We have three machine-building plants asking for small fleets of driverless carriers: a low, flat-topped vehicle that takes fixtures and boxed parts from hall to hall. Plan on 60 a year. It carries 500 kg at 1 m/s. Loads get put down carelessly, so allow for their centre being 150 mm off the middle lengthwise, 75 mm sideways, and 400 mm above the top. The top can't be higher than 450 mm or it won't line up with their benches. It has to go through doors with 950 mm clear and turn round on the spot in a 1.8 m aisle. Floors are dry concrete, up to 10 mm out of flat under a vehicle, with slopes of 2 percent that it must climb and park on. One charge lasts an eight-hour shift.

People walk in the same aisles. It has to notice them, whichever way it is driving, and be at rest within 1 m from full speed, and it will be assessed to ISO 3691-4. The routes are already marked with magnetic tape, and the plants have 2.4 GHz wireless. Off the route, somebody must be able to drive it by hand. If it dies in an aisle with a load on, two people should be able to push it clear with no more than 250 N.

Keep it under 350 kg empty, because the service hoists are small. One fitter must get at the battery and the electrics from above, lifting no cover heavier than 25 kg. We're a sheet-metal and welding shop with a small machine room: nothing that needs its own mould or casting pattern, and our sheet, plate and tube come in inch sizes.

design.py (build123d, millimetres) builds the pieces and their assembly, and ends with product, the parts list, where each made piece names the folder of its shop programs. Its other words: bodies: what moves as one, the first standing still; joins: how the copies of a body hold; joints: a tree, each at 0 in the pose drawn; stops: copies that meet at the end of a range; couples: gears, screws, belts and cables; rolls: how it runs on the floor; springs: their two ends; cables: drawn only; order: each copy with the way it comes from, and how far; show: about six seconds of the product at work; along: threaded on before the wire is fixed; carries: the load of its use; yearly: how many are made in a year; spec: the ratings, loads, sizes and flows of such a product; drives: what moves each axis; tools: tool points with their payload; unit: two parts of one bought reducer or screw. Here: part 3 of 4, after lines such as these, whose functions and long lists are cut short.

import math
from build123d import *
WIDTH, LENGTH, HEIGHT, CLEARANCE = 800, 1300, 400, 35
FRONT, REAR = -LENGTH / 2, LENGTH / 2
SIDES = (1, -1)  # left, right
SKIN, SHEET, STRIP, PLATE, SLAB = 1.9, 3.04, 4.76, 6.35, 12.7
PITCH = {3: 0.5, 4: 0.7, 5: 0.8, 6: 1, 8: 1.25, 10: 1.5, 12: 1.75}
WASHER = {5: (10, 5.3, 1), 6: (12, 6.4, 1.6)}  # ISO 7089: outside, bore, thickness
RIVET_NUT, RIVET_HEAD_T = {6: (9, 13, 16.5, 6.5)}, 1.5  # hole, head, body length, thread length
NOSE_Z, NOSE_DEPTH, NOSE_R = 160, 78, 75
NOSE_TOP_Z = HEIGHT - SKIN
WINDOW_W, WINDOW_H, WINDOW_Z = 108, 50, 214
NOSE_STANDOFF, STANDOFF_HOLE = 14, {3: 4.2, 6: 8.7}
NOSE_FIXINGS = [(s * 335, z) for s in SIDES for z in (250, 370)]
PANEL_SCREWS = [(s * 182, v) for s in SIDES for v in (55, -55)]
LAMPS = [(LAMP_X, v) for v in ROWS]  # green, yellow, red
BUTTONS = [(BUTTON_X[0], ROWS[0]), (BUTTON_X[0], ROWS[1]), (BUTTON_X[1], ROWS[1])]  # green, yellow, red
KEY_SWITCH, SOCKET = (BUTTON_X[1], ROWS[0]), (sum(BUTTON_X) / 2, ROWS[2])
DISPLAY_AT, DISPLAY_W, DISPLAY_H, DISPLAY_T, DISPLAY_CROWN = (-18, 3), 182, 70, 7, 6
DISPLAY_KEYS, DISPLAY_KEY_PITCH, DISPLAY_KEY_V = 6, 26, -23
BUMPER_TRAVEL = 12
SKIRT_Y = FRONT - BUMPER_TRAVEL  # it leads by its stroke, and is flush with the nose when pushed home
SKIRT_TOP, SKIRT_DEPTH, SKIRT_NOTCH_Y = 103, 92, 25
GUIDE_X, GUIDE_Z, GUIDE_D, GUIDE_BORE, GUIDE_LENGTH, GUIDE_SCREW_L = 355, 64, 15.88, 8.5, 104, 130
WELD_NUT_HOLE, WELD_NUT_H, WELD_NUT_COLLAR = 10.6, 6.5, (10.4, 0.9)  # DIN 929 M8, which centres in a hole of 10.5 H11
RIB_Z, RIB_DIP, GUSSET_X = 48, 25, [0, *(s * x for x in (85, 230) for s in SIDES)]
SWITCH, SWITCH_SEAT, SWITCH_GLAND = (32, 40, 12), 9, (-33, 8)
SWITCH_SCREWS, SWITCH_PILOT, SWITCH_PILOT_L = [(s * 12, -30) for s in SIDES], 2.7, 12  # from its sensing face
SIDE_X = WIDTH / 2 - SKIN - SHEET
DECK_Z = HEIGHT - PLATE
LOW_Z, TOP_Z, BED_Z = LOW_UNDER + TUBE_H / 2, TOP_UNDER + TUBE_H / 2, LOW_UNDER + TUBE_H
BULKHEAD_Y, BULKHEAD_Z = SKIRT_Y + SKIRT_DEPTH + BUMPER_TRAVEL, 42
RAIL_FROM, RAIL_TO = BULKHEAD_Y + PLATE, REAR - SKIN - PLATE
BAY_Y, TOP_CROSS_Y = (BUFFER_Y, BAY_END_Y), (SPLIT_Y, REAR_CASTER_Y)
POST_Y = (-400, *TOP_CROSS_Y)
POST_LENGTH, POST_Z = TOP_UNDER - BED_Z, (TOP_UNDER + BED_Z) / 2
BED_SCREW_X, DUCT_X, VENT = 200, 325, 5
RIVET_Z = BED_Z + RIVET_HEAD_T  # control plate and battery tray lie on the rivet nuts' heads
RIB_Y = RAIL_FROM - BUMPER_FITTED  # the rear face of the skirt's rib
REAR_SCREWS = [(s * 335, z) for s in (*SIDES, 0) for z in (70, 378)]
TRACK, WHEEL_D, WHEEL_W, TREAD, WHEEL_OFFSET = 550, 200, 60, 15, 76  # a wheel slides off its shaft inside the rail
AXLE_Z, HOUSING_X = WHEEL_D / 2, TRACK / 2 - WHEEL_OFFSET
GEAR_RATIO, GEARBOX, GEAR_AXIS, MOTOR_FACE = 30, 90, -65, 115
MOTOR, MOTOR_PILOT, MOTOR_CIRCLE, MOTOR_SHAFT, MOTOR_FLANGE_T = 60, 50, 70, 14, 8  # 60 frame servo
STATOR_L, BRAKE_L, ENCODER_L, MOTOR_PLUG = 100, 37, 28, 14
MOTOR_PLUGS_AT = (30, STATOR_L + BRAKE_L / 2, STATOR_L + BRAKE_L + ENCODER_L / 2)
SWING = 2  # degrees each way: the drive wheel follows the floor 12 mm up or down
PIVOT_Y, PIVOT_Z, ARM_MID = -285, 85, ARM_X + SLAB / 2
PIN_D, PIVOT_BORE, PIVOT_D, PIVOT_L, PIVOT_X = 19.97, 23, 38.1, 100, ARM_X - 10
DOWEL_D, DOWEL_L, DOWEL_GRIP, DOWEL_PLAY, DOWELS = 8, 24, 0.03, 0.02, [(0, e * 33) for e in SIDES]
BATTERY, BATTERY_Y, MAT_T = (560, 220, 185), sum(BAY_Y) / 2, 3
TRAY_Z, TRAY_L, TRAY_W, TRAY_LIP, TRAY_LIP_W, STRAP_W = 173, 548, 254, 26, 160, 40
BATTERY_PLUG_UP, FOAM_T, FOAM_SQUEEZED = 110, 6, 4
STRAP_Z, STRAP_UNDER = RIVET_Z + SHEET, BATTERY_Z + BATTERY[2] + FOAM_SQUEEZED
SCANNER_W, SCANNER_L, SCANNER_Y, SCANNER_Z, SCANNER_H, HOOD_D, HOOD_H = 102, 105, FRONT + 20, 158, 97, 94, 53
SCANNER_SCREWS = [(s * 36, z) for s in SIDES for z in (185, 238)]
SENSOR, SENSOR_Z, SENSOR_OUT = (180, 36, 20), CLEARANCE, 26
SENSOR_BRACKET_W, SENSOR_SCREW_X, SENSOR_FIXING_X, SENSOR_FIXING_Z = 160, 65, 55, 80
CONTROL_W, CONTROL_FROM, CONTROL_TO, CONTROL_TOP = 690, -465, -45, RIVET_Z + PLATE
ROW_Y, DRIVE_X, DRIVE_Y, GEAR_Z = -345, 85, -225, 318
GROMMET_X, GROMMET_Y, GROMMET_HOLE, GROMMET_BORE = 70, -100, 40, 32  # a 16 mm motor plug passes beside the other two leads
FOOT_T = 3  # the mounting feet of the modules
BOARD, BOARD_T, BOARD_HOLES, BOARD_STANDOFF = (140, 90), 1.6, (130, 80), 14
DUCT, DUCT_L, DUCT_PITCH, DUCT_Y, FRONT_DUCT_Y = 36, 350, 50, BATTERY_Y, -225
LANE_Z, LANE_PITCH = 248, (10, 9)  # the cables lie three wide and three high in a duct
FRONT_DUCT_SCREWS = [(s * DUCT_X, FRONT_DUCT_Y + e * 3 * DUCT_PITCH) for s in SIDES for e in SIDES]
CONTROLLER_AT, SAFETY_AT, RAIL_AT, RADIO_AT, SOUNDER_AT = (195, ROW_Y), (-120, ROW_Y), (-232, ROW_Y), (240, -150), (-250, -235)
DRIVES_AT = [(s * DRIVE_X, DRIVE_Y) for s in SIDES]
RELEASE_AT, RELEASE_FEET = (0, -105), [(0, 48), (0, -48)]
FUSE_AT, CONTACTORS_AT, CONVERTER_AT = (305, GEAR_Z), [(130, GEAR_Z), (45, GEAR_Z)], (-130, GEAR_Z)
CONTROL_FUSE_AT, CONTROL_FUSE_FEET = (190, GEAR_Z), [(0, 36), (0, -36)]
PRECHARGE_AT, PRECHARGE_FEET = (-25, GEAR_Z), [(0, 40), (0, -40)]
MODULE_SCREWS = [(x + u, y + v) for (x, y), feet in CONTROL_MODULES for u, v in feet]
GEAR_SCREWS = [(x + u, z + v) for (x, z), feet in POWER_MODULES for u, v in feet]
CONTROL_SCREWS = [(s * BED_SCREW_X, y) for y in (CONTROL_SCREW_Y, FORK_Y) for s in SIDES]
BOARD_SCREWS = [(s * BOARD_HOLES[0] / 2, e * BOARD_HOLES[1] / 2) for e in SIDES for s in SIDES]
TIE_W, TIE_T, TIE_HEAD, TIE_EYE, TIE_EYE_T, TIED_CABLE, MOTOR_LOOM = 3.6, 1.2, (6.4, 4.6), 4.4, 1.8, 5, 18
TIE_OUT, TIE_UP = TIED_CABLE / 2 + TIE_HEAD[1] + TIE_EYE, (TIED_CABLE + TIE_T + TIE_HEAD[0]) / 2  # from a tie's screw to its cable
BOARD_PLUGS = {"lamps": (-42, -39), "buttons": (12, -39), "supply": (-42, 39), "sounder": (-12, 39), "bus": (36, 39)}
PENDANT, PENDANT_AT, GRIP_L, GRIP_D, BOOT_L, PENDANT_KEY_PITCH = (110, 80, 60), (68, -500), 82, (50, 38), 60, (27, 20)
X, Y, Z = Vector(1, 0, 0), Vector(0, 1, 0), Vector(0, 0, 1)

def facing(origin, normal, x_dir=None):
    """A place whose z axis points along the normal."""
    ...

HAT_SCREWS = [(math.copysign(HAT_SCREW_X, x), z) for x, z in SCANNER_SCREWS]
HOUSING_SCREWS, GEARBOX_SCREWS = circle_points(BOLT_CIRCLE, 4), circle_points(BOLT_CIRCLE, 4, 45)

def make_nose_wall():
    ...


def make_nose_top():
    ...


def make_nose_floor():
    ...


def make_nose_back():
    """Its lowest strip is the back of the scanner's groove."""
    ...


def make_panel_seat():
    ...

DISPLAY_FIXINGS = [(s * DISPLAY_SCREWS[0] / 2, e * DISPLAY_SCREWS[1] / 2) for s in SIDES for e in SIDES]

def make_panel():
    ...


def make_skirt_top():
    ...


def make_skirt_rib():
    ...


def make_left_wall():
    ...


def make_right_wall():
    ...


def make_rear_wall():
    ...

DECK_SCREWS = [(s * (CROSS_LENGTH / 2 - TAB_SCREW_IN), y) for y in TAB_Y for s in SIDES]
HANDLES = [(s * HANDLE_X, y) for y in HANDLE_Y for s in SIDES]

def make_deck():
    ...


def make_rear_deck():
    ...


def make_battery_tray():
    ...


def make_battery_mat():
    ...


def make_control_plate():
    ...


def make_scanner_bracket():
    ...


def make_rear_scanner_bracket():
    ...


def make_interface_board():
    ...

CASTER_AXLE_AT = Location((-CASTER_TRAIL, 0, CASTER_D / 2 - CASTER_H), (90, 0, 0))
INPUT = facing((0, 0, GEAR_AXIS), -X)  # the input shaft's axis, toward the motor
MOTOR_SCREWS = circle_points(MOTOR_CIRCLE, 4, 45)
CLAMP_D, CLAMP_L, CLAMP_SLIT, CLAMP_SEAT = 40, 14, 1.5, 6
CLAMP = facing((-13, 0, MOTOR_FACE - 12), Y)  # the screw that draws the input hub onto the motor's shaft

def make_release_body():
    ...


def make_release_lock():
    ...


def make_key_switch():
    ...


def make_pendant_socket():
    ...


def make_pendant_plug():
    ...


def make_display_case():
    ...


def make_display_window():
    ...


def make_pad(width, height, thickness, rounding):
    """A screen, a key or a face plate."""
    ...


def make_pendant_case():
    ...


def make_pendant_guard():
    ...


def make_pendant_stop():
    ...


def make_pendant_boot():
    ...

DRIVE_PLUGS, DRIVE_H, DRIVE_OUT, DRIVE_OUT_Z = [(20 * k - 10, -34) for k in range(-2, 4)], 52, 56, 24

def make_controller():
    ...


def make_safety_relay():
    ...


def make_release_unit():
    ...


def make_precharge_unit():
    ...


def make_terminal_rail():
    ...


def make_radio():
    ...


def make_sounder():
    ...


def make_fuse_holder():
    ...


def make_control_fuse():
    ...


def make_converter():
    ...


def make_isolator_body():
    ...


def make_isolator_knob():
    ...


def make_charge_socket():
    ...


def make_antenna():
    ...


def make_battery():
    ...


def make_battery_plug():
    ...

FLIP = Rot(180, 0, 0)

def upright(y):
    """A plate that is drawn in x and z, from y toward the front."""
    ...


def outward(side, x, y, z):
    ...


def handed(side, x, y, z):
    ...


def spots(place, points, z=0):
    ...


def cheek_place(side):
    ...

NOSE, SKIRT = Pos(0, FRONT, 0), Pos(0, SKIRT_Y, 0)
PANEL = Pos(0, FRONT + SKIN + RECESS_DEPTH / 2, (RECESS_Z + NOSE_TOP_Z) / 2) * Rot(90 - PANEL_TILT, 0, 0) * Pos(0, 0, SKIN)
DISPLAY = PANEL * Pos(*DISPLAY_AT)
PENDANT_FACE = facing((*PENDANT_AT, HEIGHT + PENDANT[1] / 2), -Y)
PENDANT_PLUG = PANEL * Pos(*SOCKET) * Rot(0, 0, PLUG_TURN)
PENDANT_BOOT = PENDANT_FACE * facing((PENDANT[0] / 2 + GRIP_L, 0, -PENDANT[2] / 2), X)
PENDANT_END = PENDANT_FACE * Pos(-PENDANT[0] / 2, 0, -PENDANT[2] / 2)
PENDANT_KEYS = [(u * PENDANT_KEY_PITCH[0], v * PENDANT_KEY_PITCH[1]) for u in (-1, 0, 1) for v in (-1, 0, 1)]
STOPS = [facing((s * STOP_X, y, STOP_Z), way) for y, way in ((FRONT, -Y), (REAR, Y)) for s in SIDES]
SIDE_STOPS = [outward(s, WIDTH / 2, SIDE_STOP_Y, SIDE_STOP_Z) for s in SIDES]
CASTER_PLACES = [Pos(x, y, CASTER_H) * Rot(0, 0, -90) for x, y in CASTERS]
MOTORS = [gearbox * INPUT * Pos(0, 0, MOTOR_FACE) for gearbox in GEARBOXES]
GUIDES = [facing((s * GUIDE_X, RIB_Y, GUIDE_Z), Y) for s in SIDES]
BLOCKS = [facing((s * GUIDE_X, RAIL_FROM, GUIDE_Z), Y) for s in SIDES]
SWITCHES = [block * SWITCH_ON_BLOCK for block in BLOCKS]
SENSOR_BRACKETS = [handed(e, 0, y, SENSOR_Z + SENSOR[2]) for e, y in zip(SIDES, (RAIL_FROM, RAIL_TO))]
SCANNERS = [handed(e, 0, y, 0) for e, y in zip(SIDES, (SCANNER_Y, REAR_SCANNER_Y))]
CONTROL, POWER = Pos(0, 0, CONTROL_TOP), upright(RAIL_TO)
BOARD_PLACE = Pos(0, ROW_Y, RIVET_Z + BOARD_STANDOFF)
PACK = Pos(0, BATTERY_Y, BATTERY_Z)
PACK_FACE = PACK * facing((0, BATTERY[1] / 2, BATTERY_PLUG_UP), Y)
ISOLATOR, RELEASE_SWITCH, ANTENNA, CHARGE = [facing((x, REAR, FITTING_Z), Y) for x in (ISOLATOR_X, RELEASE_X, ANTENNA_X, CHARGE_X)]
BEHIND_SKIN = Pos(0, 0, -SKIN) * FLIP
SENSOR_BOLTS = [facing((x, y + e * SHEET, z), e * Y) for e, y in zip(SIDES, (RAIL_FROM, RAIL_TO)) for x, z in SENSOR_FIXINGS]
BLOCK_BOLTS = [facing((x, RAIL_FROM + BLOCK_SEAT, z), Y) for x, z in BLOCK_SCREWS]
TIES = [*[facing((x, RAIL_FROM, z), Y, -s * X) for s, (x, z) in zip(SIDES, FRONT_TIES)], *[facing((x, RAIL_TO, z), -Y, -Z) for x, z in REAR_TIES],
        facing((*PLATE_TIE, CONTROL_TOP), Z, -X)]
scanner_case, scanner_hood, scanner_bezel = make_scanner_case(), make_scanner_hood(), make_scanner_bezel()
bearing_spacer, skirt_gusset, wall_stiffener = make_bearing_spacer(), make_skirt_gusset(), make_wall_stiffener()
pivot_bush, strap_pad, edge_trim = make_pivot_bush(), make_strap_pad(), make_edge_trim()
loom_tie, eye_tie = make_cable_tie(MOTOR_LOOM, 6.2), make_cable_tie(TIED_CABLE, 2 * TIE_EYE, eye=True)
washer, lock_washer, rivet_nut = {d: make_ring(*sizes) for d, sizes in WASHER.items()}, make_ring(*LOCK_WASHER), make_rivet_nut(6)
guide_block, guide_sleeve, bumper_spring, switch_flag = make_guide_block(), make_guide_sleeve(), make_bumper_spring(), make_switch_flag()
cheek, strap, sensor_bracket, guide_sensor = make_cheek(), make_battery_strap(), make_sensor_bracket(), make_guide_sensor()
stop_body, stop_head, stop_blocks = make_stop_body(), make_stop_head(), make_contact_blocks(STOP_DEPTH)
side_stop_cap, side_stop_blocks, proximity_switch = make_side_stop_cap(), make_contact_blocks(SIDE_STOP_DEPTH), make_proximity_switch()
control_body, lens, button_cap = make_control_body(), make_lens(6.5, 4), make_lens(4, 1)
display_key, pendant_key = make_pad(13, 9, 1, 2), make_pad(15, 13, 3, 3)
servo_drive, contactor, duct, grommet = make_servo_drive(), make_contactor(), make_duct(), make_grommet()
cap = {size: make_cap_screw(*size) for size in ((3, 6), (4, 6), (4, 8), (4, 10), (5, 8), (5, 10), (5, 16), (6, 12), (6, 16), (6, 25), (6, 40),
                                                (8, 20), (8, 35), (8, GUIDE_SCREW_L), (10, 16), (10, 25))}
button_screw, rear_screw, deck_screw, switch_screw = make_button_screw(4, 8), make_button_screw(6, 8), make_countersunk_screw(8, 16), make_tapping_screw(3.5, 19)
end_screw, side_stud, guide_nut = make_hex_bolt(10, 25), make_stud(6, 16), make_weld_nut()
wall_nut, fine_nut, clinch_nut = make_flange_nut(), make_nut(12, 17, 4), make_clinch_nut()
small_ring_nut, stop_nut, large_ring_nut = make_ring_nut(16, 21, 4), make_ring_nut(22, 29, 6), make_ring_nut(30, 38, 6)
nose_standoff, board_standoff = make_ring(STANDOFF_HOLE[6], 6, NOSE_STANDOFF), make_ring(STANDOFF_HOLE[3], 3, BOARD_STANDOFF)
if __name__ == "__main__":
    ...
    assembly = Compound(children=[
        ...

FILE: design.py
        SKIRT * Pos(0, 0, SKIRT_TOP - SKIN) * make_skirt_top(),  # Skirt top-1
        upright(RIB_Y) * make_skirt_rib(),  # Skirt rib-1
        *[facing((x - SHEET / 2, SKIRT_Y + SHEET, RIB_Z), X) * skirt_gusset for x in GUSSET_X],  # Skirt gusset
        *[place * guide_sleeve for place in GUIDES],  # Guide sleeve
        *[place * Pos(0, 0, GUIDE_LENGTH) * switch_flag for place in GUIDES],  # Switch flag
        *[place * Pos(0, 0, GUIDE_LENGTH + SHEET) * cap[8, GUIDE_SCREW_L] for place in GUIDES],  # Guide screw
        *[place * Pos(0, 0, -STRIP) * FLIP * guide_nut for place in GUIDES],  # Guide nut
        *[place * bumper_spring for place in GUIDES],  # Bumper spring
        *[place * guide_block for place in BLOCKS],  # Guide block
        *[place * washer[6] for place in BLOCK_BOLTS],  # Block washer
        *[place * Pos(0, 0, WASHER[6][2]) * cap[6, 40] for place in BLOCK_BOLTS],  # Block screw
        *[place * proximity_switch for place in SWITCHES],  # Bumper switch
        *[place * switch_screw for switch in SWITCHES for place in spots(switch, SWITCH_SCREWS, SWITCH_SEAT)],  # Switch screw

        *[place * sensor_bracket for place in SENSOR_BRACKETS],  # Sensor bracket
        *[place * Pos(0, SENSOR_OUT, 0) * guide_sensor for place in SENSOR_BRACKETS],  # Guide sensor
        *[place * Pos(s * SENSOR_SCREW_X, SENSOR_OUT, SHEET) * cap[4, 10] for place in SENSOR_BRACKETS for s in SIDES],  # Sensor screw
        *[place * washer[5] for place in SENSOR_BOLTS],  # Sensor washer
        *[place * Pos(0, 0, WASHER[5][2]) * cap[5, 10] for place in SENSOR_BOLTS],  # Sensor bracket screw
        Pos(0, BULKHEAD_Y, 0) * make_scanner_bracket(),  # Scanner bracket-1
        handed(-1, 0, RAIL_TO - SHEET, 0) * make_rear_scanner_bracket(),  # Rear scanner bracket-1
        *[place * scanner_case for place in SCANNERS],  # Scanner case
        *[place * scanner_hood for place in SCANNERS],  # Scanner hood
        *[place * facing((0, 0, WINDOW_Z - 14), -Y) * scanner_bezel for place in SCANNERS],  # Scanner bezel
        *[place * facing((x, SCANNER_L + SHEET, z), Y) * cap[5, 10] for place in SCANNERS for x, z in SCANNER_SCREWS],  # Scanner screw
        *[place * cap[5, 8] for y in (BULKHEAD_Y, RAIL_TO) for place in spots(upright(y - SHEET), HAT_SCREWS)],  # Scanner bracket screw

        NOSE * make_nose_wall(),  # Nose wall-1
        NOSE * Pos(0, 0, NOSE_TOP_Z) * make_nose_top(),  # Nose top-1
        NOSE * Pos(0, 0, NOSE_Z) * make_nose_floor(),  # Nose floor-1
        upright(FRONT + NOSE_DEPTH + SKIN) * make_nose_back(),  # Nose back-1
        PANEL * Pos(0, 0, -SKIN) * make_panel_seat(),  # Panel seat-1
        *[cheek_place(s) * cheek for s in SIDES],  # Cheek
        *[facing((x, FRONT + NOSE_DEPTH, z), Y) * nose_standoff for x, z in NOSE_FIXINGS],  # Nose standoff
        *[facing((x, RAIL_FROM, z), Y) * cap[6, 16] for x, z in NOSE_FIXINGS],  # Nose screw
        *[place * FLIP * clinch_nut for place in spots(PANEL, PANEL_SCREWS, -2 * SKIN)],  # Clinch nut
        PANEL * make_panel(),  # Panel-1
        *[place * button_screw for place in spots(PANEL, PANEL_SCREWS)],  # Panel screw
        DISPLAY * make_display_case(),  # Display case-1
        DISPLAY * Pos(0, 0, DISPLAY_T) * make_display_window(),  # Display window-1
        DISPLAY * Pos(0, -5, DISPLAY_T) * make_pad(84, 15, 0.8, 1),  # Display screen-1
        DISPLAY * Pos(0, DISPLAY_KEY_V, DISPLAY_T) * make_pad(DISPLAY_W - 12, 14, 0.8, 6),  # Display keypad-1
        *[DISPLAY * Pos((k - (DISPLAY_KEYS - 1) / 2) * DISPLAY_KEY_PITCH, DISPLAY_KEY_V, DISPLAY_T + 0.8) * display_key for k in range(DISPLAY_KEYS)],  # Display key
        *[place * BEHIND_SKIN * cap[3, 6] for place in spots(DISPLAY, DISPLAY_FIXINGS)],  # Display screw
        *[place * control_body for place in spots(PANEL, LAMPS)],  # Lamp body
        PANEL * Pos(*LAMPS[0]) * lens,  # Green lens-1
        PANEL * Pos(*LAMPS[1]) * lens,  # Yellow lens-1
        PANEL * Pos(*LAMPS[2]) * lens,  # Red lens-1
        *[place * control_body for place in spots(PANEL, BUTTONS)],  # Button body
        PANEL * Pos(*BUTTONS[0]) * button_cap,  # Green cap-1
        PANEL * Pos(*BUTTONS[1]) * button_cap,  # Yellow cap-1
        PANEL * Pos(*BUTTONS[2]) * button_cap,  # Red cap-1
        PANEL * Pos(*KEY_SWITCH) * make_key_switch(),  # Key switch-1
        PANEL * Pos(*SOCKET) * make_pendant_socket(),  # Pendant socket-1
        *[place * BEHIND_SKIN * small_ring_nut for place in spots(PANEL, [*LAMPS, *BUTTONS, KEY_SWITCH, SOCKET])],  # Control nut
        *[place * stop_body for place in STOPS],  # Stop body
        *[place * stop_head for place in STOPS],  # Stop head
        *[place * BEHIND_SKIN * stop_nut for place in STOPS],  # Stop nut
        *[place * stop_blocks for place in STOPS],  # Stop contacts

        Pos(WIDTH / 2, 0, 0) * make_left_wall(),  # Left wall-1
        Pos(-WIDTH / 2, 0, 0) * make_right_wall(),  # Right wall-1
        *[outward(s, SIDE_X, y, 0) * wall_stiffener for s in SIDES for y in POST_Y],  # Wall stiffener
        *[outward(s, SIDE_X + SHEET, y, POST_Z) * FLIP * side_stud for s in SIDES for y in POST_Y],  # Side stud
        *[outward(s, SIDE_X - STRIP, y, POST_Z) * FLIP * wall_nut for s in SIDES for y in POST_Y],  # Side nut
        *[place * stop_body for place in SIDE_STOPS],  # Side stop body
        *[place * side_stop_cap for place in SIDE_STOPS],  # Side stop cap
        *[place * BEHIND_SKIN * stop_nut for place in SIDE_STOPS],  # Side stop nut
        *[place * side_stop_blocks for place in SIDE_STOPS],  # Side stop contacts
        Pos(0, REAR, 0) * make_rear_wall(),  # Rear wall-1
        *[facing((x, REAR, z), Y) * rear_screw for x, z in REAR_SCREWS],  # Rear screw
        RELEASE_SWITCH * make_release_body(),  # Release body-1
        RELEASE_SWITCH * make_release_lock(),  # Release lock-1
        RELEASE_SWITCH * BEHIND_SKIN * stop_nut,  # Release nut-1
        RELEASE_SWITCH * stop_blocks,  # Release contacts-1
        ISOLATOR * make_isolator_body(),  # Isolator body-1
        ISOLATOR * make_isolator_knob(),  # Isolator knob-1
        ISOLATOR * large_ring_nut,  # Socket nut-1
        CHARGE * make_charge_socket(),  # Charge socket-1
        CHARGE * BEHIND_SKIN * large_ring_nut,  # Socket nut-2
        ANTENNA * make_antenna(),  # Antenna-1
        ANTENNA * BEHIND_SKIN * fine_nut,  # Antenna nut-1

        POWER * Pos(*FUSE_AT) * make_fuse_holder(),  # Fuse holder-1
        POWER * Pos(*CONTROL_FUSE_AT) * make_control_fuse(),  # Control fuse-1
        *[place * contactor for place in spots(POWER, CONTACTORS_AT)],  # Contactor
        POWER * Pos(*PRECHARGE_AT) * make_precharge_unit(),  # Precharge unit-1
        POWER * Pos(*CONVERTER_AT) * make_converter(),  # Converter-1
        *[place * cap[4, 8] for place in spots(POWER, GEAR_SCREWS, FOOT_T)],  # Power gear screw
        *[Pos(s * DUCT_X, y, z) * duct for y, z in ((FRONT_DUCT_Y, CONTROL_TOP), (DUCT_Y, BED_Z)) for s in SIDES],  # Duct
        *[place * button_screw for place in spots(CONTROL, FRONT_DUCT_SCREWS, 2)],  # Duct screw
        *[Pos(s * DUCT_X, y, BED_Z + 2) * button_screw for s in SIDES for y in BAY_Y],  # Duct screw
        Pos(0, 0, RIVET_Z) * make_control_plate(),  # Control plate-1
        *[place * cap[6, 25] for place in spots(CONTROL, CONTROL_SCREWS)],  # Control plate screw
        *[Pos(s * GROMMET_X, GROMMET_Y, RIVET_Z) * grommet for s in SIDES],  # Grommet
        *[facing((s * GROMMET_X, GROMMET_Y, CONTROL_TOP + 6.5), Y) * loom_tie for s in SIDES],  # Loom tie
        *[place * facing((TIE_OUT, 0, TIE_UP), X, Z) * eye_tie for place in TIES],  # Eye tie
        *[place * Pos(0, 0, TIE_EYE_T) * cap[4, 6] for place in TIES],  # Tie screw
        CONTROL * Pos(*CONTROLLER_AT) * make_controller(),  # Vehicle controller-1
        CONTROL * Pos(*SAFETY_AT) * make_safety_relay(),  # Safety relay-1
        CONTROL * Pos(*RAIL_AT) * make_terminal_rail(),  # Terminal rail-1
        CONTROL * Pos(*RADIO_AT) * make_radio(),  # Radio-1
        CONTROL * Pos(*SOUNDER_AT) * make_sounder(),  # Sounder-1
        CONTROL * Pos(*RELEASE_AT) * make_release_unit(),  # Release unit-1
        *[place * servo_drive for place in spots(CONTROL, DRIVES_AT)],  # Servo drive
        *[place * cap[4, 10] for place in spots(CONTROL, MODULE_SCREWS, FOOT_T)],  # Module screw

        *[place * board_standoff for place in spots(BOARD_PLACE, BOARD_SCREWS, -BOARD_STANDOFF)],  # Board standoff
        BOARD_PLACE * make_interface_board(),  # Interface board-1
        *[place * cap[3, 6] for place in spots(BOARD_PLACE, BOARD_SCREWS, BOARD_T)],  # Board screw

        Pos(0, BATTERY_Y, TRAY_Z) * make_battery_tray(),  # Battery tray-1
        Pos(0, BATTERY_Y, TRAY_Z + SHEET) * make_battery_mat(),  # Battery mat-1
        PACK * make_battery(),  # Battery-1
        PACK_FACE * make_battery_plug(),  # Battery plug-1
        *[Pos(s * BED_SCREW_X, BATTERY_Y, STRAP_Z) * strap for s in SIDES],  # Battery strap
        *[Pos(s * BED_SCREW_X, BATTERY_Y, STRAP_UNDER - FOAM_T) * strap_pad for s in SIDES],  # Strap pad
        *[Pos(s * BED_SCREW_X, y, STRAP_Z + SHEET) * cap[6, 25] for s in SIDES for y in BAY_Y],  # Strap screw

        Pos(0, 0, HEIGHT) * make_deck(),  # Deck-1
        Pos(0, 0, HEIGHT) * make_rear_deck(),  # Rear deck-1
        *[Pos(x, y, DECK_Z) * FLIP * guide_nut for x, y in HANDLES],  # Handle nut
        *[Pos(x, y, HEIGHT - 0.04) * deck_screw for x, y in HANDLES],  # Handle plug
        *[Pos(x, y, HEIGHT - 0.04) * deck_screw for x, y in DECK_SCREWS],  # Deck screw

        PENDANT_FACE * make_pendant_case(),  # Pendant case-1
        PENDANT_FACE * make_pad(PENDANT[0] - 14, PENDANT[1] - 10, 1, 3),  # Pendant face-1
        PENDANT_FACE * Pos(*PENDANT_KEYS[0], 1) * pendant_key,  # Pendant red key-1
        *[place * pendant_key for place in spots(PENDANT_FACE, PENDANT_KEYS[1:], 1)],  # Pendant key
        PENDANT_END * make_pendant_guard(),  # Pendant guard-1
        PENDANT_END * facing((0, 0, 0), -X) * make_pendant_stop(),  # Pendant stop-1
        PENDANT_BOOT * make_pendant_boot(),  # Pendant boot-1
        PENDANT_PLUG * make_pendant_plug(),  # Pendant plug-1
    ])


# ---------------------------------------------------------------- the product

def copies(name, *numbers):
    return [f"{name}-{n}" for n in numbers]


def run(name, count, unit=1):
    """The copies of a piece that belong to the first, second ... unit."""
    return copies(name, *range(count * (unit - 1) + 1, count * unit + 1))


def of(unit, *names):
    return [f"{name}-{unit}" for name in names]


def put(names, way=Z, travel=60):
    return {"put": [names] if isinstance(names, str) else names, "from": way, "travel": travel}


def led(names, *path):
    return {"put": [names] if isinstance(names, str) else names, "path": list(path)}


def group(name, first, *steps):
    return {"group": name, "steps": [{"put": [first] if isinstance(first, str) else first}, *steps]}


def made(name, material, finish, **more):
    return {name: {"folder": name.lower().replace(" ", "_"), "material": material, "finish": finish, **more}}


def bought(name, what, material, finish, grams, *threads):
    return {name: {"bought": what, "material": material, "finish": finish, "grams": grams, **({"threads": list(threads)} if threads else {})}}


def standard(what, *names, **more):
    return {name: {"bought": what, **more} for name in names}


def thread(male, d, pitch, start, end):
    return {"male": male, "d": d, "pitch": pitch, "from": start, "to": end}


def tapped(d, points, z0, z1):
    return [thread(False, d, PITCH[d], (*p, z0), (*p, z1)) for p in points]


def barrel(d, pitch, z0, z1, male=True):
    return thread(male, d, pitch, (0, 0, z0), (0, 0, z1))


def point(place, x=0, y=0, z=0):
    return (place * Pos(x, y, z)).position


def ports(place, at, points, z):
    return [point(place, at[0] + u, at[1] + v, z) for u, v in points]


def cable(d, finish, *way, last="chassis"):
    """A cable along the corners of its way, each rounded to three and a half diameters."""
    way = [Vector(p) for p in way]
    through = [("chassis", way[0], (way[1] - way[0]).normalized())]
    for k, (a, b, c) in enumerate(zip(way, way[1:], way[2:])):
        into, out = (b - a).normalized(), (c - b).normalized()
        reach = min(3.5 * d * math.tan(math.radians(into.get_angle(out)) / 2), (b - a).length / (2 if k else 1.05), (c - b).length / 2.05 if c is not way[-1] else (c - b).length / 1.05)
        through += [("chassis", b - into * reach, into), (last if c is way[-1] else "chassis", b + out * reach, out)]
    through.append((last, way[-1], (way[-1] - way[-2]).normalized()))
    return {"d": d, "finish": finish, "through": through}


def over(port, z):
    return Vector(port.X, port.Y, z)


def arch(d, finish, a, b, z):
    """From one upright plug to another, over the modules."""
    return cable(d, finish, a, over(a, z), over(b, z), b)


def out_to(port, y):
    """A lead leaves a stud or plug of the rear bay lengthwise."""
    return [port, Vector(port.X, y, port.Z)]


def jumper(d, finish, a, b, y):
    """From one stud of the power gear to another."""
    return cable(d, finish, *out_to(a, y), *out_to(b, y)[::-1])


def ducted(d, finish, way, lane, end, z):
    """From the rear bay, through a duct along the lane (side, column, layer), to an upright plug on the control plate."""
    x, level = lane[0] * (DUCT_X + LANE_PITCH[0] * lane[1]), LANE_Z + LANE_PITCH[1] * lane[2]
    return cable(d, finish, *way, (x, Vector(way[-1]).Y, level), (x, end.Y, level), (x, end.Y, z), over(end, z), end)


def from_panel(d, at, depth, window, *rest):
    """From the back of a control, through the bulkhead at the window (x, z)."""
    return cable(d, GREY, point(PANEL, *at, -depth), point(PANEL, *at, -depth - 4 * d), (window[0], BULKHEAD_Y - 2, window[1]), (window[0], RAIL_FROM + 40, window[1]), *rest)


def to_board(name, x):
    plug = point(BOARD_PLACE, BOARD_PLUGS[name][0] + x, BOARD_PLUGS[name][1], BOARD_T + 4)
    out = Y * math.copysign(1, BOARD_PLUGS[name][1])
    return [plug + out * 24 + Z * 70, plug + out * 24, plug]


def motor_cables(side, motor, arm, from_drive, to_brake):
    """Motor, brake and encoder cable: down through the grommet, and in a slack loop to the rocker. The brake's goes by the release unit."""
    power, brake, signal = [point(CONTROL, side * (DRIVE_X + u), DRIVE_Y + DRIVE_OUT, DRIVE_OUT_Z) for u in (-5, -19, 12)]
    cables = [cable(5, BLACK, brake, brake + Y * 17, over(brake + Y * 17, 332), over(from_drive, 332), from_drive)]
    for d, finish, way, (u, v), plug, lane in zip((8, 5, 6), (ORANGE, BLACK, GREEN), ([power], [to_brake, over(to_brake, 332)], [signal]),
                                                  ((0, 4), (-4.5, -4), (4, -3.5)), MOTOR_PLUGS_AT, (26, 17, 8)):
        hole, end = Vector(side * (GROMMET_X + u), GROMMET_Y + v, way[-1].Z), point(motor, 0, MOTOR / 2 + MOTOR_PLUG, plug)
        cables.append(cable(d, finish, *way, hole, over(hole, 184 + lane), (side * lane, hole.Y - 5, 144 + lane), (side * lane, end.Y, end.Z), end, last=arm))
    return cables


RED, BLACK, GREY, ORANGE, GREEN, VIOLET, YELLOW = (f"{c} rubber" for c in ("red", "black", "grey", "orange", "green", "#6a4a9c", "yellow"))
STEEL, TOUGH, DRAWN, WHITE, FRAME = "mild steel S235", "structural steel S355", "steel DC01", "white paint", "dark grey paint"
CASTER_UNIT = "heavy swivel castor, top plate 135 x 110, 125 x 40 crowned antistatic polyurethane on iron, 155 high, 300 kg"
WHEEL_UNIT = "drive wheel 200 x 60, polyurethane on cast iron, bore 30 H7 with keyway, 1000 kg"
BEARING_UNIT = "ball bearing 6206-2RS, 30 x 62 x 16"
GEARBOX_UNIT = "right-angle planetary gearbox 90, 30:1, hollow output 25 with lip seals, 110 N m"
MOTOR_UNIT = "brushless servo motor 60 frame, 48 V 400 W, 1.27 N m at 3000 rpm, with 1.5 N m spring brake for emergency stops of 400 J, and sin/cos safety encoder"
BUFFER_UNIT = "rubber bump stop 30 x 20 with M8 x 20 stud"
SCANNER_UNIT = "safety laser scanner 270 degrees, 24 V 6 W, two safe outputs, eight switched sets of protective and warning field, Ethernet"
DISPLAY_UNIT = "text display with six keys and M3 inserts, 24 V 3 W, RS-485"
LAMP_UNIT = "signal lamp 16 mm, LED, 24 V 20 mA, with coloured lens"
LENS_THREAD = barrel(12, 0.75, 2.5, -1.5)
BUTTON_UNIT = "push button 16 mm, momentary, 2 NO, 24 V 3 A, with coloured cap"
STOP_UNIT = "emergency stop switch 22 mm, red mushroom 40, latching, twist release, 3 NC, 24 V 3 A"
SIDE_STOP_UNIT = "stop button 22 mm, latching, raised red cap, metal bezel, 3 NC"
RELEASE_UNIT = "panel key switch 22 mm, 2 positions, spring return, key comes out at off only, 1 NO and 2 NC, 24 V 3 A"
ISOLATOR_UNIT = "battery isolator switch 48 V 100 A, panel mounting"
BATTERY_UNIT = "LiFePO4 battery pack 48 V 60 Ah with BMS protection, thermistors, fused charge port, CAN and 120 A plug"
PENDANT_UNIT = "hand pendant 24 V with nine hold-to-run keys and emergency stop"

PIECES = {
    **made("Rail", STEEL, FRAME), **made("Pivot member", STEEL, FRAME), **made("Cross member", STEEL, FRAME), **made("Spring seat", TOUGH, FRAME),
    **made("Stop beam", TOUGH, FRAME), **made("Deck beam", STEEL, FRAME), **made("Post", STEEL, FRAME), **made("Front bulkhead", STEEL, FRAME),
    **made("Rear bulkhead", STEEL, FRAME), **made("Caster pad", TOUGH, FRAME), **made("Pivot pad", TOUGH, FRAME), **made("Deck tab", TOUGH, FRAME),
    **made("Fork plate", TOUGH, FRAME), **made("Inner lug", TOUGH, FRAME), **made("Outer lug", TOUGH, FRAME),
    **made("Arm plate", TOUGH, FRAME), **made("Pivot tube", TOUGH, FRAME), **made("Arm pad", TOUGH, FRAME),
    **made("Spring plate", TOUGH, FRAME), **made("Rocker spring", "spring steel", "blackened spring steel"),
    **made("Pivot pin", "steel C45", "bright steel"), **made("Keeper", STEEL, "zinc steel"), **made("Bearing housing", "steel C45", "blackened steel"),
    **made("Wheel shaft", "steel C45", "bright steel"), **made("End washer", "steel C45", "zinc steel"),
    **made("Bearing spacer", STEEL, "blackened steel"), **made("Wheel spacer", "steel C45", "blackened steel"),
    **made("Skirt wall", STEEL, WHITE), **made("Skirt top", STEEL, WHITE), **made("Skirt rib", TOUGH, WHITE), **made("Skirt gusset", STEEL, WHITE),
    **made("Guide block", "acetal (POM)", "white plastic"), **made("Guide sleeve", "stainless steel 303", "stainless steel"), **made("Switch flag", STEEL, "zinc steel"),
    **made("Bumper spring", "stainless steel 304", "stainless steel"), **made("Sensor bracket", "aluminium 5052-H32", "aluminium"),
    **made("Scanner bracket", STEEL, "black paint"), **made("Rear scanner bracket", STEEL, "black paint"),
    **made("Nose wall", DRAWN, WHITE), **made("Nose top", DRAWN, WHITE), **made("Nose floor", DRAWN, WHITE), **made("Nose back", DRAWN, WHITE),
    **made("Panel seat", DRAWN, WHITE), **made("Cheek", DRAWN, WHITE), **made("Panel", DRAWN, "black paint"),
    **made("Left wall", DRAWN, WHITE), **made("Right wall", DRAWN, WHITE), **made("Rear wall", DRAWN, WHITE), **made("Wall stiffener", STEEL, WHITE),
    **made("Deck", STEEL, WHITE), **made("Rear deck", STEEL, WHITE),
    **made("Battery tray", STEEL, FRAME), **made("Battery strap", STEEL, "zinc steel"), **made("Battery mat", "rubber", "black rubber"),
    **made("Strap pad", "foam", "black foam"), **made("Control plate", "aluminium 5052-H32", "aluminium"), **made("Interface board", "FR4", "green plastic"),

    **bought("Caster plate", CASTER_UNIT, "steel", "zinc steel", 750), **bought("Caster fork", CASTER_UNIT, "steel", "zinc steel", 800),
    **bought("Caster wheel", CASTER_UNIT, "polyurethane", "#4a2a22 rubber", 1750),
    **bought("Wheel centre", WHEEL_UNIT, "cast iron", "grey paint", 4300), **bought("Wheel tread", WHEEL_UNIT, "polyurethane", "#b9a27a rubber", 630),
    **bought("Bearing inner ring", BEARING_UNIT, "bearing steel", "bright steel", 65), **bought("Bearing outer ring", BEARING_UNIT, "bearing steel", "bright steel", 135),
    **bought("Gearbox case", GEARBOX_UNIT, "aluminium", "aluminium", 2700, *tapped(8, GEARBOX_SCREWS, 0, -12),
             *[thread(False, 5, PITCH[5], point(INPUT, *p, MOTOR_FACE), point(INPUT, *p, MOTOR_FACE - 12)) for p in MOTOR_SCREWS]),
    **bought("Gearbox output", GEARBOX_UNIT, "steel", "bright steel", 1150),
    **bought("Gearbox input", GEARBOX_UNIT, "steel", "bright steel", 380, thread(False, 5, PITCH[5], point(CLAMP, z=-CLAMP_SLIT / 2), point(CLAMP, z=-14))),
    **bought("Motor stator", MOTOR_UNIT, "aluminium", "black paint", 950), **bought("Motor rotor", MOTOR_UNIT, "steel", "bright steel", 480),
    **bought("Motor brake", MOTOR_UNIT, "steel", "black paint", 420), **bought("Motor encoder", MOTOR_UNIT, "pa6", "red plastic", 90),
    **bought("Buffer plate", BUFFER_UNIT, "steel", "zinc steel", 19, barrel(8, PITCH[8], 0, -20)), **bought("Buffer rubber", BUFFER_UNIT, "rubber", "black rubber", 12),
    **bought("Pivot bush", "flanged composite bush 20 x 23 x 21.5, flange 30", "bronze", "bronze", 19),
    **bought("Lock washer", "wedge-lock washer pair M10, 10.7 x 16.6 x 2.5", "steel", "zinc steel", 2.3),
    **bought("Bed rivet nut", "blind rivet nut M6, flat head, sheet 3-5.5, steel", "steel", "zinc steel", 4.7,
             barrel(6, PITCH[6], RIVET_NUT[6][3] - RIVET_NUT[6][2], -RIVET_NUT[6][2], False)),
    **bought("Guide nut", "hexagon weld nut DIN 929 M8", STEEL, WHITE, 5, barrel(8, PITCH[8], -WELD_NUT_COLLAR[1], WELD_NUT_H - WELD_NUT_COLLAR[1], False)),
    **bought("Handle nut", "hexagon weld nut DIN 929 M8", STEEL, WHITE, 5, barrel(8, PITCH[8], -WELD_NUT_COLLAR[1], WELD_NUT_H - WELD_NUT_COLLAR[1], False)),
    **bought("Key", "parallel key DIN6885 A 8 x 7 x 32, steel C45", "steel C45", "bright steel", 13),
    **bought("Circlip", "bore circlip DIN 472 62 x 2, groove 65 x 2.15", "spring steel", "blackened spring steel", 12),
    **bought("Bumper switch", "inductive safety switch, flat 32 x 40 x 12, 4 mm, sure off at 6 mm, two safe outputs, 24 V 20 mA", "pbt", "yellow plastic", 35),
    **bought("Guide sensor", "magnetic guide sensor 160 mm, 24 V 1 W, CAN", "aluminium", "black paint", 250, *tapped(4, [(s * SENSOR_SCREW_X, 0) for s in SIDES], 0, -10)),
    **bought("Scanner case", SCANNER_UNIT, "aluminium", "black paint", 1000,
             *[thread(False, 5, PITCH[5], (x, SCANNER_L, z), (x, SCANNER_L - 10, z)) for x, z in SCANNER_SCREWS]),
    **bought("Scanner hood", SCANNER_UNIT, "pc", "black plastic", 195), **bought("Scanner bezel", SCANNER_UNIT, "pc", "#b08a14 plastic", 5),
    **bought("Display case", DISPLAY_UNIT, "abs", "#b9bcc2 plastic", 300, *tapped(3, DISPLAY_FIXINGS, 0, DISPLAY_T - 1)),
    **bought("Display window", DISPLAY_UNIT, "pc", "#16181c plastic", 5), **bought("Display screen", DISPLAY_UNIT, "pc", "#7d8a7c plastic", 2),
    **bought("Display keypad", DISPLAY_UNIT, "pc", "#252b38 plastic", 2), **bought("Display key", DISPLAY_UNIT, "pc", "#aeb6c4 plastic", 0.2),
    **bought("Lamp body", LAMP_UNIT, "pa6", "black plastic", 7, barrel(16, 1, 0, -24), barrel(12, 0.75, 2.5, -2.5, False)),
    **bought("Green lens", LAMP_UNIT, "pc", "#35e08a plastic", 2, LENS_THREAD), **bought("Yellow lens", LAMP_UNIT, "pc", "#e0bc2c plastic", 2, LENS_THREAD),
    **bought("Red lens", LAMP_UNIT, "pc", "#b81f2b plastic", 2, LENS_THREAD),
    **bought("Button body", BUTTON_UNIT, "pa6", "black plastic", 9, barrel(16, 1, 0, -24)), **bought("Green cap", BUTTON_UNIT, "pc", "#2fa872 plastic", 1),
    **bought("Yellow cap", BUTTON_UNIT, "pc", "#e0b02c plastic", 1), **bought("Red cap", BUTTON_UNIT, "pc", "#b81f2b plastic", 1),
    **bought("Key switch", "key switch 16 mm, 2 positions, 3 poles, 24 V 3 A, with key", "brass", "nickel", 30, barrel(16, 1, 0, -24)),
    **bought("Pendant socket", "circular panel socket 16 mm with flange, 8 pins, 5 A", "zinc", "nickel", 25, barrel(16, 1, 0, -20), barrel(16, 1, 3, 13)),
    **bought("Pendant plug", "angled circular cable plug 16 mm, 8 contacts, 5 A", "zinc", "nickel", 32, barrel(16, 1, 5, 13, False)),
    **bought("Control nut", "panel ring nut M16 x 1", "pa6", "black plastic", 1, barrel(16, 1, 0, 4, False)),
    **bought("Stop body", STOP_UNIT, "pa6", "grey plastic", 14, barrel(22, 1.5, -0.5, -13)), **bought("Stop head", STOP_UNIT, "pa6", "red plastic", 14),
    **bought("Stop nut", STOP_UNIT, "pa6", "grey plastic", 4, barrel(22, 1.5, 0, 6, False)), **bought("Stop contacts", STOP_UNIT, "pa6", "grey plastic", 38),
    **bought("Side stop body", SIDE_STOP_UNIT, "zinc", "chrome", 30, barrel(22, 1.5, -0.5, -13)), **bought("Side stop cap", SIDE_STOP_UNIT, "pc", "red plastic", 4),
    **bought("Side stop nut", SIDE_STOP_UNIT, "pa6", "grey plastic", 4, barrel(22, 1.5, 0, 6, False)), **bought("Side stop contacts", SIDE_STOP_UNIT, "pa6", "grey plastic", 40),
    **bought("Release body", RELEASE_UNIT, "pa6", "grey plastic", 14, barrel(22, 1.5, -SKIN, -13)), **bought("Release lock", RELEASE_UNIT, "zinc", "chrome", 12),
    **bought("Release nut", RELEASE_UNIT, "pa6", "grey plastic", 4, barrel(22, 1.5, 0, 6, False)), **bought("Release contacts", RELEASE_UNIT, "pa6", "grey plastic", 38),
    **bought("Isolator body", ISOLATOR_UNIT, "pa6", "black plastic", 240, barrel(30, 1.5, -SKIN, 10 - SKIN)), **bought("Isolator knob", ISOLATOR_UNIT, "pa6", "red plastic", 12),
    **bought("Charge socket", "charging socket 30 mm, 3 poles, 60 V 30 A", "pa6", "black plastic", 60, barrel(30, 1.5, 0, -20)),
    **bought("Socket nut", "panel ring nut M30 x 1.5", "pa6", "black plastic", 4, barrel(30, 1.5, 0, 6, False)),
    **bought("Antenna", "puck antenna 2.4 GHz, M12 x 1 stud", "abs", "black plastic", 45, barrel(12, 1, 0, -14)),
    **bought("Antenna nut", "thin nut M12 x 1, 17 across flats", "brass", "nickel", 5, barrel(12, 1, 0, 4, False)),
    **bought("Fuse holder", "fuse holder with 60 A 80 V fuse link and terminal boots", "pbt", "black plastic", 120),
    **bought("Control fuse", "fuse holder 10 x 38 with 4 A 80 V fuse", "pbt", "grey plastic", 45),
    **bought("Contactor", "DC contactor 48 V 100 A with mirror contact and terminal boots, coil 24 V 2 W with suppressor", "pbt", "dark grey plastic", 400),
    **bought("Precharge unit", "precharge relay with 22 ohm 25 W resistor, 60 V, coil 24 V 1 W", "pbt", "grey plastic", 110),
    **bought("Release unit", "brake control unit for two 24 V 7 W brakes, with two force-guided cut-off relays, an interlocked, delayed release relay, "
             "and its own 24 V 0.8 Ah standby battery and charger", "abs", "grey plastic", 820),
    **bought("Converter", "DC-DC converter 48 V to 24 V 5 A, short-circuit proof", "aluminium", "aluminium", 620),
    **bought("Vehicle controller", "AGV vehicle controller 24 V 12 W, CAN, RS-485 and Ethernet", "aluminium", "#2b4f86 paint", 950),
    **bought("Safety relay", "programmable safety relay 24 V 8 W, 18 two-channel inputs, two-axis monitor of speed, direction, braking ramp and standstill, "
             "16 safe outputs, monitored reset", "pc", "yellow plastic", 480),
    **bought("Terminal rail", "terminal rail with two 60 A feed blocks and nine two-pole outlets with fuses", "pa6", "grey plastic", 330),
    **bought("Radio", "wireless LAN client 24 V 3 W", "aluminium", "grey paint", 240), **bought("Sounder", "piezo sounder 24 V 30 mA, 90 dB", "abs", "black plastic", 45),
    **bought("Servo drive", "servo drive 48 V, 15 A rated, 35 A peak, 24 V logic supply, CAN, safe torque off, brake and encoder outputs", "aluminium", "black paint", 600),
    **bought("Duct", "slotted cable duct 36 x 36, 350 long", "pvc", "grey plastic", 95),
    **bought("Grommet", f"rubber grommet for a {GROMMET_HOLE} mm hole, {GROMMET_HOLE} x {GROMMET_BORE}, 6.4 mm panel", "rubber", "black rubber", 9),
    **bought("Edge trim", "rubber edge trim, U section for 6 mm plate, 520 long", "rubber", "black rubber", 23),
    **bought("Loom tie", f"nylon cable tie, 3.6 wide, 180 N, closed to {MOTOR_LOOM}", "pa6", "white plastic", 0.6),
    **bought("Eye tie", f"nylon cable tie with eye for M4, 3.6 wide, 180 N, closed to {TIED_CABLE}", "pa6", "white plastic", 0.7),
    **bought("Battery", BATTERY_UNIT, "steel", "#2a7fa8 paint", 38000), **bought("Battery plug", BATTERY_UNIT, "pc", "grey plastic", 110),
    **bought("Pendant case", PENDANT_UNIT, "abs", "#f0b400 plastic", 420), **bought("Pendant face", PENDANT_UNIT, "pc", "black plastic", 9),
    **bought("Pendant key", PENDANT_UNIT, "silicone", "dark grey plastic", 1), **bought("Pendant red key", PENDANT_UNIT, "silicone", "red plastic", 1),
    **bought("Pendant guard", PENDANT_UNIT, "pa6", "black plastic", 8), **bought("Pendant stop", PENDANT_UNIT, "pa6", "#8c1a1e plastic", 10),
    **bought("Pendant boot", PENDANT_UNIT, "pvc", "black plastic", 18),
    **bought("Side nut", "flange nut DIN 6923 M6", "steel", "zinc steel", 3, barrel(6, 1, 0, 6, False)),

    **standard("ISO4762 M3x6", "Display screw", "Board screw"), **standard("ISO4762 M4x6", "Tie screw"), **standard("ISO4762 M4x8", "Power gear screw"),
    **standard("ISO4762 M4x10", "Sensor screw", "Module screw"), **standard("ISO7089 M5", "Sensor washer"), **standard("ISO7089 M6", "Block washer"),
    **standard("ISO4762 M5x8", "Scanner bracket screw"), **standard("ISO4762 M5x10", "Sensor bracket screw", "Scanner screw"), **standard("ISO4762 M5x16", "Motor screw", "Clamp screw"),
    **standard("ISO4762 M6x12", "Keeper screw"), **standard("ISO4762 M6x16", "Nose screw"), **standard("ISO4762 M6x25", "Control plate screw", "Strap screw"),
    **standard("ISO4762 M6x40", "Block screw"), **standard("ISO4762 M8x20", "Housing screw"), **standard("ISO4762 M8x35", "Gearbox screw"),
    **standard(f"ISO4762 M8x{GUIDE_SCREW_L}", "Guide screw"), **standard("ISO4762 M10x16", "Caster screw"), **standard("ISO4762 M10x25", "Fork screw"),
    **standard("ISO7380 M6x8", "Rear screw", finish="stainless steel"), **standard("ISO7380 M4x8", "Panel screw", finish="stainless steel"), **standard("ISO7380 M4x8", "Duct screw"),
    **standard("ISO10642 M8x16", "Deck screw", "Handle plug", finish="stainless steel"), **standard("ISO4017 M10x25", "End screw"),
    **standard(f"ISO2338 {DOWEL_D}x{DOWEL_L}", "Fork dowel"), **standard("TAPPING 3.5x19", "Switch screw"),
    **standard("STUD M6x16", "Side stud"), **standard("CLINCH M4", "Clinch nut"),
    **standard(f"STANDOFF M6x{NOSE_STANDOFF}", "Nose standoff"), **standard(f"STANDOFF M3x{BOARD_STANDOFF}", "Board standoff"),
}

HANDS = [(1, 1, "left"), (2, -1, "right")]  # number, side, name
CORNERS = ["front left", "front right", "rear left", "rear right"]
COLOURS = ["Green", "Yellow", "Red"]
LOW_MEMBERS = ["Pivot member-1", *run("Cross member", 2)]
DECKS = of(1, "Deck", "Rear deck")
PANEL_NORMAL = Plane(PANEL).z_dir


def pairs(names, other, how):
    return [[name, other, how] for name in names]


# Frame, forks and rockers are MAG welded; nose, skirt and stiffeners are TIG stitched and ground flush outside.
# Each weldment is coated before anything else goes on. Screws and plain nuts of M5 and larger take medium thread locker, but for the decks'; it has no join of its own
JOINS = [
    *[join for n, _, hand in HANDS for join in (
        *pairs([*LOW_MEMBERS, "Stop beam-1", *run("Post", 3, n), "Front bulkhead-1", "Rear bulkhead-1", f"Caster pad-{n}"], f"Rail-{n}", "weld"),
        *pairs([*run("Deck beam", 2), *run("Post", 3, n), "Front bulkhead-1", "Rear bulkhead-1", *run("Deck tab", 4, n)], f"Rail-{n + 2}", "weld"),
        *[[part, member, "weld"] for part, member in zip(of(n, "Pivot pad", "Spring seat", "Caster pad"), LOW_MEMBERS)], *pairs(run("Fork dowel", 2, n), f"Pivot pad-{n}", "press"),
        *pairs(of(n, "Inner lug", "Outer lug"), f"Fork plate-{n}", "weld"), *pairs(of(n, "Pivot tube", "Arm pad", "Spring plate"), f"Arm plate-{n}", "weld"),
        *pairs(run("Pivot bush", 2, n), f"Pivot tube-{n}", "press"), *pairs(run("Bearing inner ring", 2, n), f"Wheel shaft-{n}", "press"),
        [f"Gearbox input-{n}", f"Motor rotor-{n}", "clamp"], [f"Circlip-{n}", f"Bearing housing-{n}", "snap"],
        [f"Strap pad-{n}", f"Battery strap-{n}", "glue"], [f"Cheek-{n}", "Nose wall-1", "weld"], [f"Cheek-{n}", "Nose top-1", "weld"],
        *pairs(run("Wall stiffener", 3, n), f"{hand.title()} wall-1", "weld"), *pairs(run("Handle nut", 2, n), DECKS[n - 1], "weld"))],
    *pairs(of(1, "Nose top", "Nose floor", "Nose back", "Panel seat"), "Nose wall-1", "weld"), *pairs(of(1, "Nose back", "Panel seat"), "Nose top-1", "weld"),
    *pairs(of(1, "Skirt wall", "Skirt rib"), "Skirt top-1", "weld"), *pairs(["Skirt rib-1", *run("Skirt gusset", len(GUSSET_X))], "Skirt wall-1", "weld"),
    *pairs([*run("Skirt gusset", len(GUSSET_X)), *run("Guide nut", 2)], "Skirt rib-1", "weld"),
    *pairs(run("Nose standoff", 4), "Nose back-1", "press"), *pairs(run("Clinch nut", 4), "Panel seat-1", "press"),
    *pairs(run("Board standoff", 4), "Control plate-1", "press"), *[[f"Side stud-{k}", f"Wall stiffener-{k}", "press"] for k in range(1, 7)],
    *[join for k, member in enumerate(LOW_MEMBERS, 1) for join in pairs(run("Bed rivet nut", 2, k), member, "crimp")],  # rivet nuts are pulled up from one side
    ["Battery mat-1", "Battery tray-1", "glue"], ["Pendant case-1", "Deck-1", "rests"],
]

BODIES = {"chassis": [], "bumper": [*of(1, "Skirt wall", "Skirt top", "Skirt rib"), *run("Skirt gusset", len(GUSSET_X)),
                                    *[name for n, _, _ in HANDS for name in of(n, "Guide nut", "Guide sleeve", "Switch flag", "Guide screw")]]}
# Struck at a corner, the bumper also slews by a degree in its slots; its joint is the straight stroke
JOINTS = [{"name": "bumper", "type": "slide", "on": "chassis", "moves": "bumper", "at": (0, RAIL_FROM, GUIDE_Z), "axis": Y, "range": [0, BUMPER_TRAVEL]}]
BODIES["isolator"] = ["Isolator knob-1"]
JOINTS += [{"name": "isolator", "type": "hinge", "on": "chassis", "moves": "isolator", "at": point(ISOLATOR), "axis": Y, "range": [0, 90]}]
BODIES["release"] = ["Release lock-1"]  # let go, the switch's own spring turns it back
JOINTS += [{"name": "release", "type": "hinge", "on": "chassis", "moves": "release", "at": point(RELEASE_SWITCH), "axis": -Y, "range": [0, 90], "holds_by": "hand"}]
END_STOPS = [{"joint": "bumper", "at": 0, "between": ["Switch flag-1", "Guide block-1"]}, {"joint": "bumper", "at": BUMPER_TRAVEL, "between": ["Skirt top-1", "Front bulkhead-1"]}]
for n, s, hand in HANDS:
    BODIES[f"{hand} arm"] = [*of(n, "Arm plate", "Pivot tube", "Arm pad", "Spring plate", "Caster plate", "Bearing housing", "Bearing spacer", "Circlip", "Gearbox case"),
                             *of(n, "Motor stator", "Motor brake", "Motor encoder"), *run("Pivot bush", 2, n), *run("Bearing outer ring", 2, n),
                             *run("Caster screw", 4, n), *run("Housing screw", 4, n), *run("Gearbox screw", 4, n), *run("Motor screw", 4, n)]
    BODIES[f"{hand} wheel"] = [*of(n, "Wheel shaft", "Wheel spacer", "Wheel centre", "Wheel tread", "End washer", "Lock washer", "End screw", "Gearbox output"),
                               *run("Bearing inner ring", 2, n), *run("Key", 2, n)]
    BODIES[f"{hand} rotor"] = of(n, "Motor rotor", "Gearbox input", "Clamp screw")
    JOINTS += [
        {"name": f"{hand} arm", "type": "hinge", "on": "chassis", "moves": f"{hand} arm", "at": (s * (PIVOT_X + PIVOT_L / 2), PIVOT_Y, PIVOT_Z), "axis": X, "range": [-SWING, SWING]},
        {"name": f"{hand} wheel", "type": "hinge", "on": f"{hand} arm", "moves": f"{hand} wheel", "at": (s * TRACK / 2, 0, AXLE_Z), "axis": X},
        {"name": f"{hand} rotor", "type": "hinge", "on": f"{hand} arm", "moves": f"{hand} rotor", "at": point(MOTORS[n - 1]), "axis": Y}]
    END_STOPS += [{"joint": f"{hand} arm", "at": at, "between": [f"Arm plate-{n}", f"Buffer rubber-{k}"]} for at, k in ((-SWING, n + 2), (SWING, n))]
for n, (corner, place) in enumerate(zip(CORNERS, STOPS), 1):
    BODIES[f"{corner} stop"] = of(n, "Stop head")
    JOINTS += [{"name": f"{corner} stop", "type": "slide", "on": "chassis", "moves": f"{corner} stop", "at": point(place), "axis": -Plane(place).z_dir, "range": [0, 5]}]
for n, (corner, place, carrier) in enumerate(zip(CORNERS, CASTER_PLACES, ("left arm", "right arm", "chassis", "chassis")), 1):
    BODIES[f"{corner} fork"], BODIES[f"{corner} caster"] = of(n, "Caster fork"), of(n, "Caster wheel")
    JOINTS += [{"name": f"{corner} swivel", "type": "hinge", "on": carrier, "moves": f"{corner} fork", "at": point(place), "axis": Z},
               {"name": f"{corner} caster", "type": "hinge", "on": f"{corner} fork", "moves": f"{corner} caster", "at": point(place * CASTER_AXLE_AT), "axis": X}]


def caster_steps(n):
    return [put(of(n, "Caster plate", "Caster fork", "Caster wheel"), -Z, 130), put(run("Caster screw", 4, n), -Z, 180)]


def drive_steps(n, s, hand):
    """A rocker is built on the bench with its drive, caster and fork. It goes onto two dowels under the frame, tilted tail down,
    so that its four screws reach their threads while the spring is still free; drawn home, they preload it."""
    out, (inner, outer) = s * X, (2 * n - 1, 2 * n)
    return [
        group(f"{hand} shaft", f"Wheel shaft-{n}",
              put(of(inner, "Bearing inner ring", "Bearing outer ring"), -out, 110), put(f"Bearing spacer-{n}", out, 90),
              put(of(outer, "Bearing inner ring", "Bearing outer ring"), out, 80)),
        group(f"{hand} hub", f"Bearing housing-{n}", put(f"@{hand} shaft", -out, 120), put(f"Circlip-{n}", -out, 90), put(f"Wheel spacer-{n}", out), put(run("Key", 2, n), Y)),
        group(f"{hand} fork", f"Fork plate-{n}", put(of(n, "Inner lug", "Outer lug"), -Z)),
        group(f"{hand} drive", f"Arm plate-{n}", put(f"Pivot tube-{n}", out, 40), put(f"Arm pad-{n}", -Z), put(f"Spring plate-{n}"),
              put(f"Pivot bush-{inner}", -out, 30), put(f"Pivot bush-{outer}", out, 30), put(f"@{hand} hub", out, 110), put(run("Housing screw", 4, n), out),
              put(of(n, "Gearbox case", "Gearbox output", "Gearbox input"), -out, 90), put(run("Gearbox screw", 4, n), out),
              put(of(n, "Motor stator", "Motor rotor", "Motor brake", "Motor encoder"), -Y), put(run("Motor screw", 4, n), -Y, 180), put(f"Clamp screw-{n}", -out),
              put(of(n, "Wheel centre", "Wheel tread"), out, 70), put(f"End washer-{n}", out, 30), put(f"Lock washer-{n}", out, 30), put(f"End screw-{n}", out, 40),
              put(f"@{hand} fork", Z, 100), put(f"Pivot pin-{n}", out, 150), led(f"Keeper-{n}", Z * 6, out * 40), put(run("Keeper screw", 2, n), out),
              *caster_steps(n), put(f"Rocker spring-{n}", Z, 100)),
        put(f"@{hand} drive", -Z, 240), put(run("Fork screw", 4, n), -Z, 180)]


ORDER = [
    {"put": ["Rail-1"]}, put([*LOW_MEMBERS, "Stop beam-1"], -X), put("Rail-2", -X), put([*run("Caster pad", 2), *run("Pivot pad", 2), *run("Spring seat", 2)], -Z),
    put(run("Post", 6)), put(copies("Rail", 3, 4)), put(run("Deck beam", 2), Z, 80), put(run("Deck tab", 8)),
    put("Front bulkhead-1", -Y), put("Rear bulkhead-1", Y),
    put(run("Bed rivet nut", 6), Z, 200), put(run("Fork dowel", 4), -Z, 180), put(run("Edge trim", 2), -Y, 20),
    *caster_steps(3), *caster_steps(4), *[put(of(n, "Buffer plate", "Buffer rubber"), -Z, 220) for n in range(1, 5)],
    *[step for hand in HANDS for step in drive_steps(*hand)],

    *[step for n, _, hand in HANDS for step in (
        group(f"{hand} block", f"Guide block-{n}", put(f"Bumper switch-{n}"), put(run("Switch screw", 2, n))), led(f"@{hand} block", Y * 5, -Z * 110))],
    put(run("Block washer", 4), Y), put(run("Block screw", 4), Y, 90), put(run("Guide sleeve", 2), -Y, 110), put(run("Bumper spring", 2), -Y, 70),
    group("skirt", "Skirt rib-1", put(run("Guide nut", 2), -Y), put("Skirt top-1"), put("Skirt wall-1", -Y, 90), put(run("Skirt gusset", len(GUSSET_X)), -Z, 80)),
    put("@skirt", -Y, 90), put(run("Switch flag", 2), Y), put(run("Guide screw", 2), Y, 140),  # the screws reach their nuts while the springs are still free
    group("front scanner", of(1, "Scanner case", "Scanner hood", "Scanner bezel"), put("Scanner bracket-1", Y), put(run("Scanner screw", 4, 1), Y)),
    group("rear scanner", of(2, "Scanner case", "Scanner hood", "Scanner bezel"), put("Rear scanner bracket-1", -Y), put(run("Scanner screw", 4, 2), -Y)),
    put("@front scanner", -Y, 140), put(run("Scanner bracket screw", 4, 1), -Y, 140), led("@rear scanner", -Y * 8, -Z * 280), put(run("Scanner bracket screw", 4, 2), -Y, 130),
    *[group(f"{end} sensor", f"Guide sensor-{n}", put(f"Sensor bracket-{n}"), put(run("Sensor screw", 2, n))) for n, end in ((1, "front"), (2, "rear"))],
    *[step for n, end, way in ((1, "front", Y), (2, "rear", -Y))
      for step in (put(f"@{end} sensor", -Z, 80), put(run("Sensor washer", 2, n), way), put(run("Sensor bracket screw", 2, n), way))],

    group("panel", "Panel-1", put([*of(1, "Display case", "Display window", "Display screen", "Display keypad"), *run("Display key", DISPLAY_KEYS)], PANEL_NORMAL),
          put(run("Display screw", 4), -PANEL_NORMAL),
          *[put([f"{body}-{n}", f"{colour} {top}-1"], PANEL_NORMAL) for body, top in (("Lamp body", "lens"), ("Button body", "cap")) for n, colour in enumerate(COLOURS, 1)],
          put(of(1, "Key switch", "Pendant socket"), PANEL_NORMAL), put(run("Control nut", 8), -PANEL_NORMAL)),
    group("seat", "Panel seat-1", put(run("Clinch nut", 4), -PANEL_NORMAL)), group("back", "Nose back-1", put(run("Nose standoff", 4), -Y)),
    group("nose", "Nose wall-1", put("Nose top-1"), put("@seat", Y, 90), put(run("Cheek", 2), Y, 90), put("Nose floor-1", -Z), put("@back", Y),
          *[put(of(n, "Stop body", "Stop head"), -Y) for n, _, _ in HANDS], put(run("Stop nut", 2), Y, 100), put(run("Stop contacts", 2), Y, 100),
          put("@panel", PANEL_NORMAL, 90), put(run("Panel screw", 4), PANEL_NORMAL)),
    put("@nose", -Y, 120), led(run("Nose screw", 4), Y * 90, Z * 200),
    *[step for n, s, hand in HANDS for step in (
        *[group(f"stiffener {k}", f"Wall stiffener-{k}", put(f"Side stud-{k}", s * X)) for k in range(3 * n - 2, 3 * n + 1)],
        group(f"{hand} wall", f"{hand.title()} wall-1", *[put(f"@stiffener {k}", -s * X) for k in range(3 * n - 2, 3 * n + 1)],
              put(of(n, "Side stop body", "Side stop cap"), s * X, 30),
              put(f"Side stop nut-{n}", -s * X), put(f"Side stop contacts-{n}", -s * X)),
        put(f"@{hand} wall", s * X, 80), led(run("Side nut", 3, n), -s * X * 120, -Y * 60, Z * 200))],
    group("rear wall", "Rear wall-1", put(of(1, "Isolator body", "Isolator knob"), -Y), put("Socket nut-1", Y),
          put(of(1, "Charge socket", "Antenna"), Y), put(["Socket nut-2", "Antenna nut-1"], -Y),
          *[put(of(n, "Stop body", "Stop head"), Y) for n in (3, 4)], put(of(1, "Release body", "Release lock"), Y),
          put([*run("Stop nut", 2, 2), "Release nut-1"], -Y), put([*run("Stop contacts", 2, 2), "Release contacts-1"], -Y)),
    put("@rear wall", Y, 90), put(run("Rear screw", len(REAR_SCREWS)), Y),

    *[led(names, way * 20, Z * 40, way * back, Z * 200) for n, way, back in ((1, Y, 70), (2, -Y, 50)) for names in (run("Eye tie", 2, n), run("Tie screw", 2, n))],
    led("Fuse holder-1", -Y * 50, -X * 60, Z * 200), led([*of(1, "Control fuse", "Precharge unit", "Converter"), *run("Contactor", 2)], -Y * 12, Z * 200),
    put(run("Power gear screw", len(GEAR_SCREWS)), -Y, 90),
    *[led(f"Duct-{n + 2}", Z * 2, -s * X * 60, Z * 200) for n, s, _ in HANDS], put(run("Duct screw", 4, 2), Z, 200),
    group("controls", "Control plate-1", put(run("Board standoff", 4), -Z), put(run("Grommet", 2)), put(run("Duct", 2)), put(run("Duct screw", 4)),
          put([*of(1, "Vehicle controller", "Safety relay", "Terminal rail", "Radio", "Sounder", "Release unit"), *run("Servo drive", 2)]),
          put(run("Module screw", len(MODULE_SCREWS)), Z, 100), put("Eye tie-5"), put("Tie screw-5"), put("Interface board-1", Z, 100), put(run("Board screw", 4), Z, 100)),
    put("@controls", Z, 200), put(run("Control plate screw", 4), Z, 200), {"put": run("Loom tie", 2), "in_place": "tied"},
    put("Battery tray-1", Z, 250), put("Battery mat-1", Z, 250), put("Battery-1", Z, 250),
    *[step for n, _, hand in HANDS for step in (group(f"{hand} strap", f"Battery strap-{n}", put(f"Strap pad-{n}", -Z)), put(f"@{hand} strap", Z, 200))], put(run("Strap screw", 4), Z, 200),
    led("Battery plug-1", Y * 30, Z * 150),
    *[step for n, end in ((1, "front"), (2, "rear")) for step in (
        group(f"{end} deck", DECKS[n - 1], put(run("Handle nut", 2, n), -Z), put(run("Handle plug", 2, n))), put(f"@{end} deck"), put(run("Deck screw", 4, n)))],
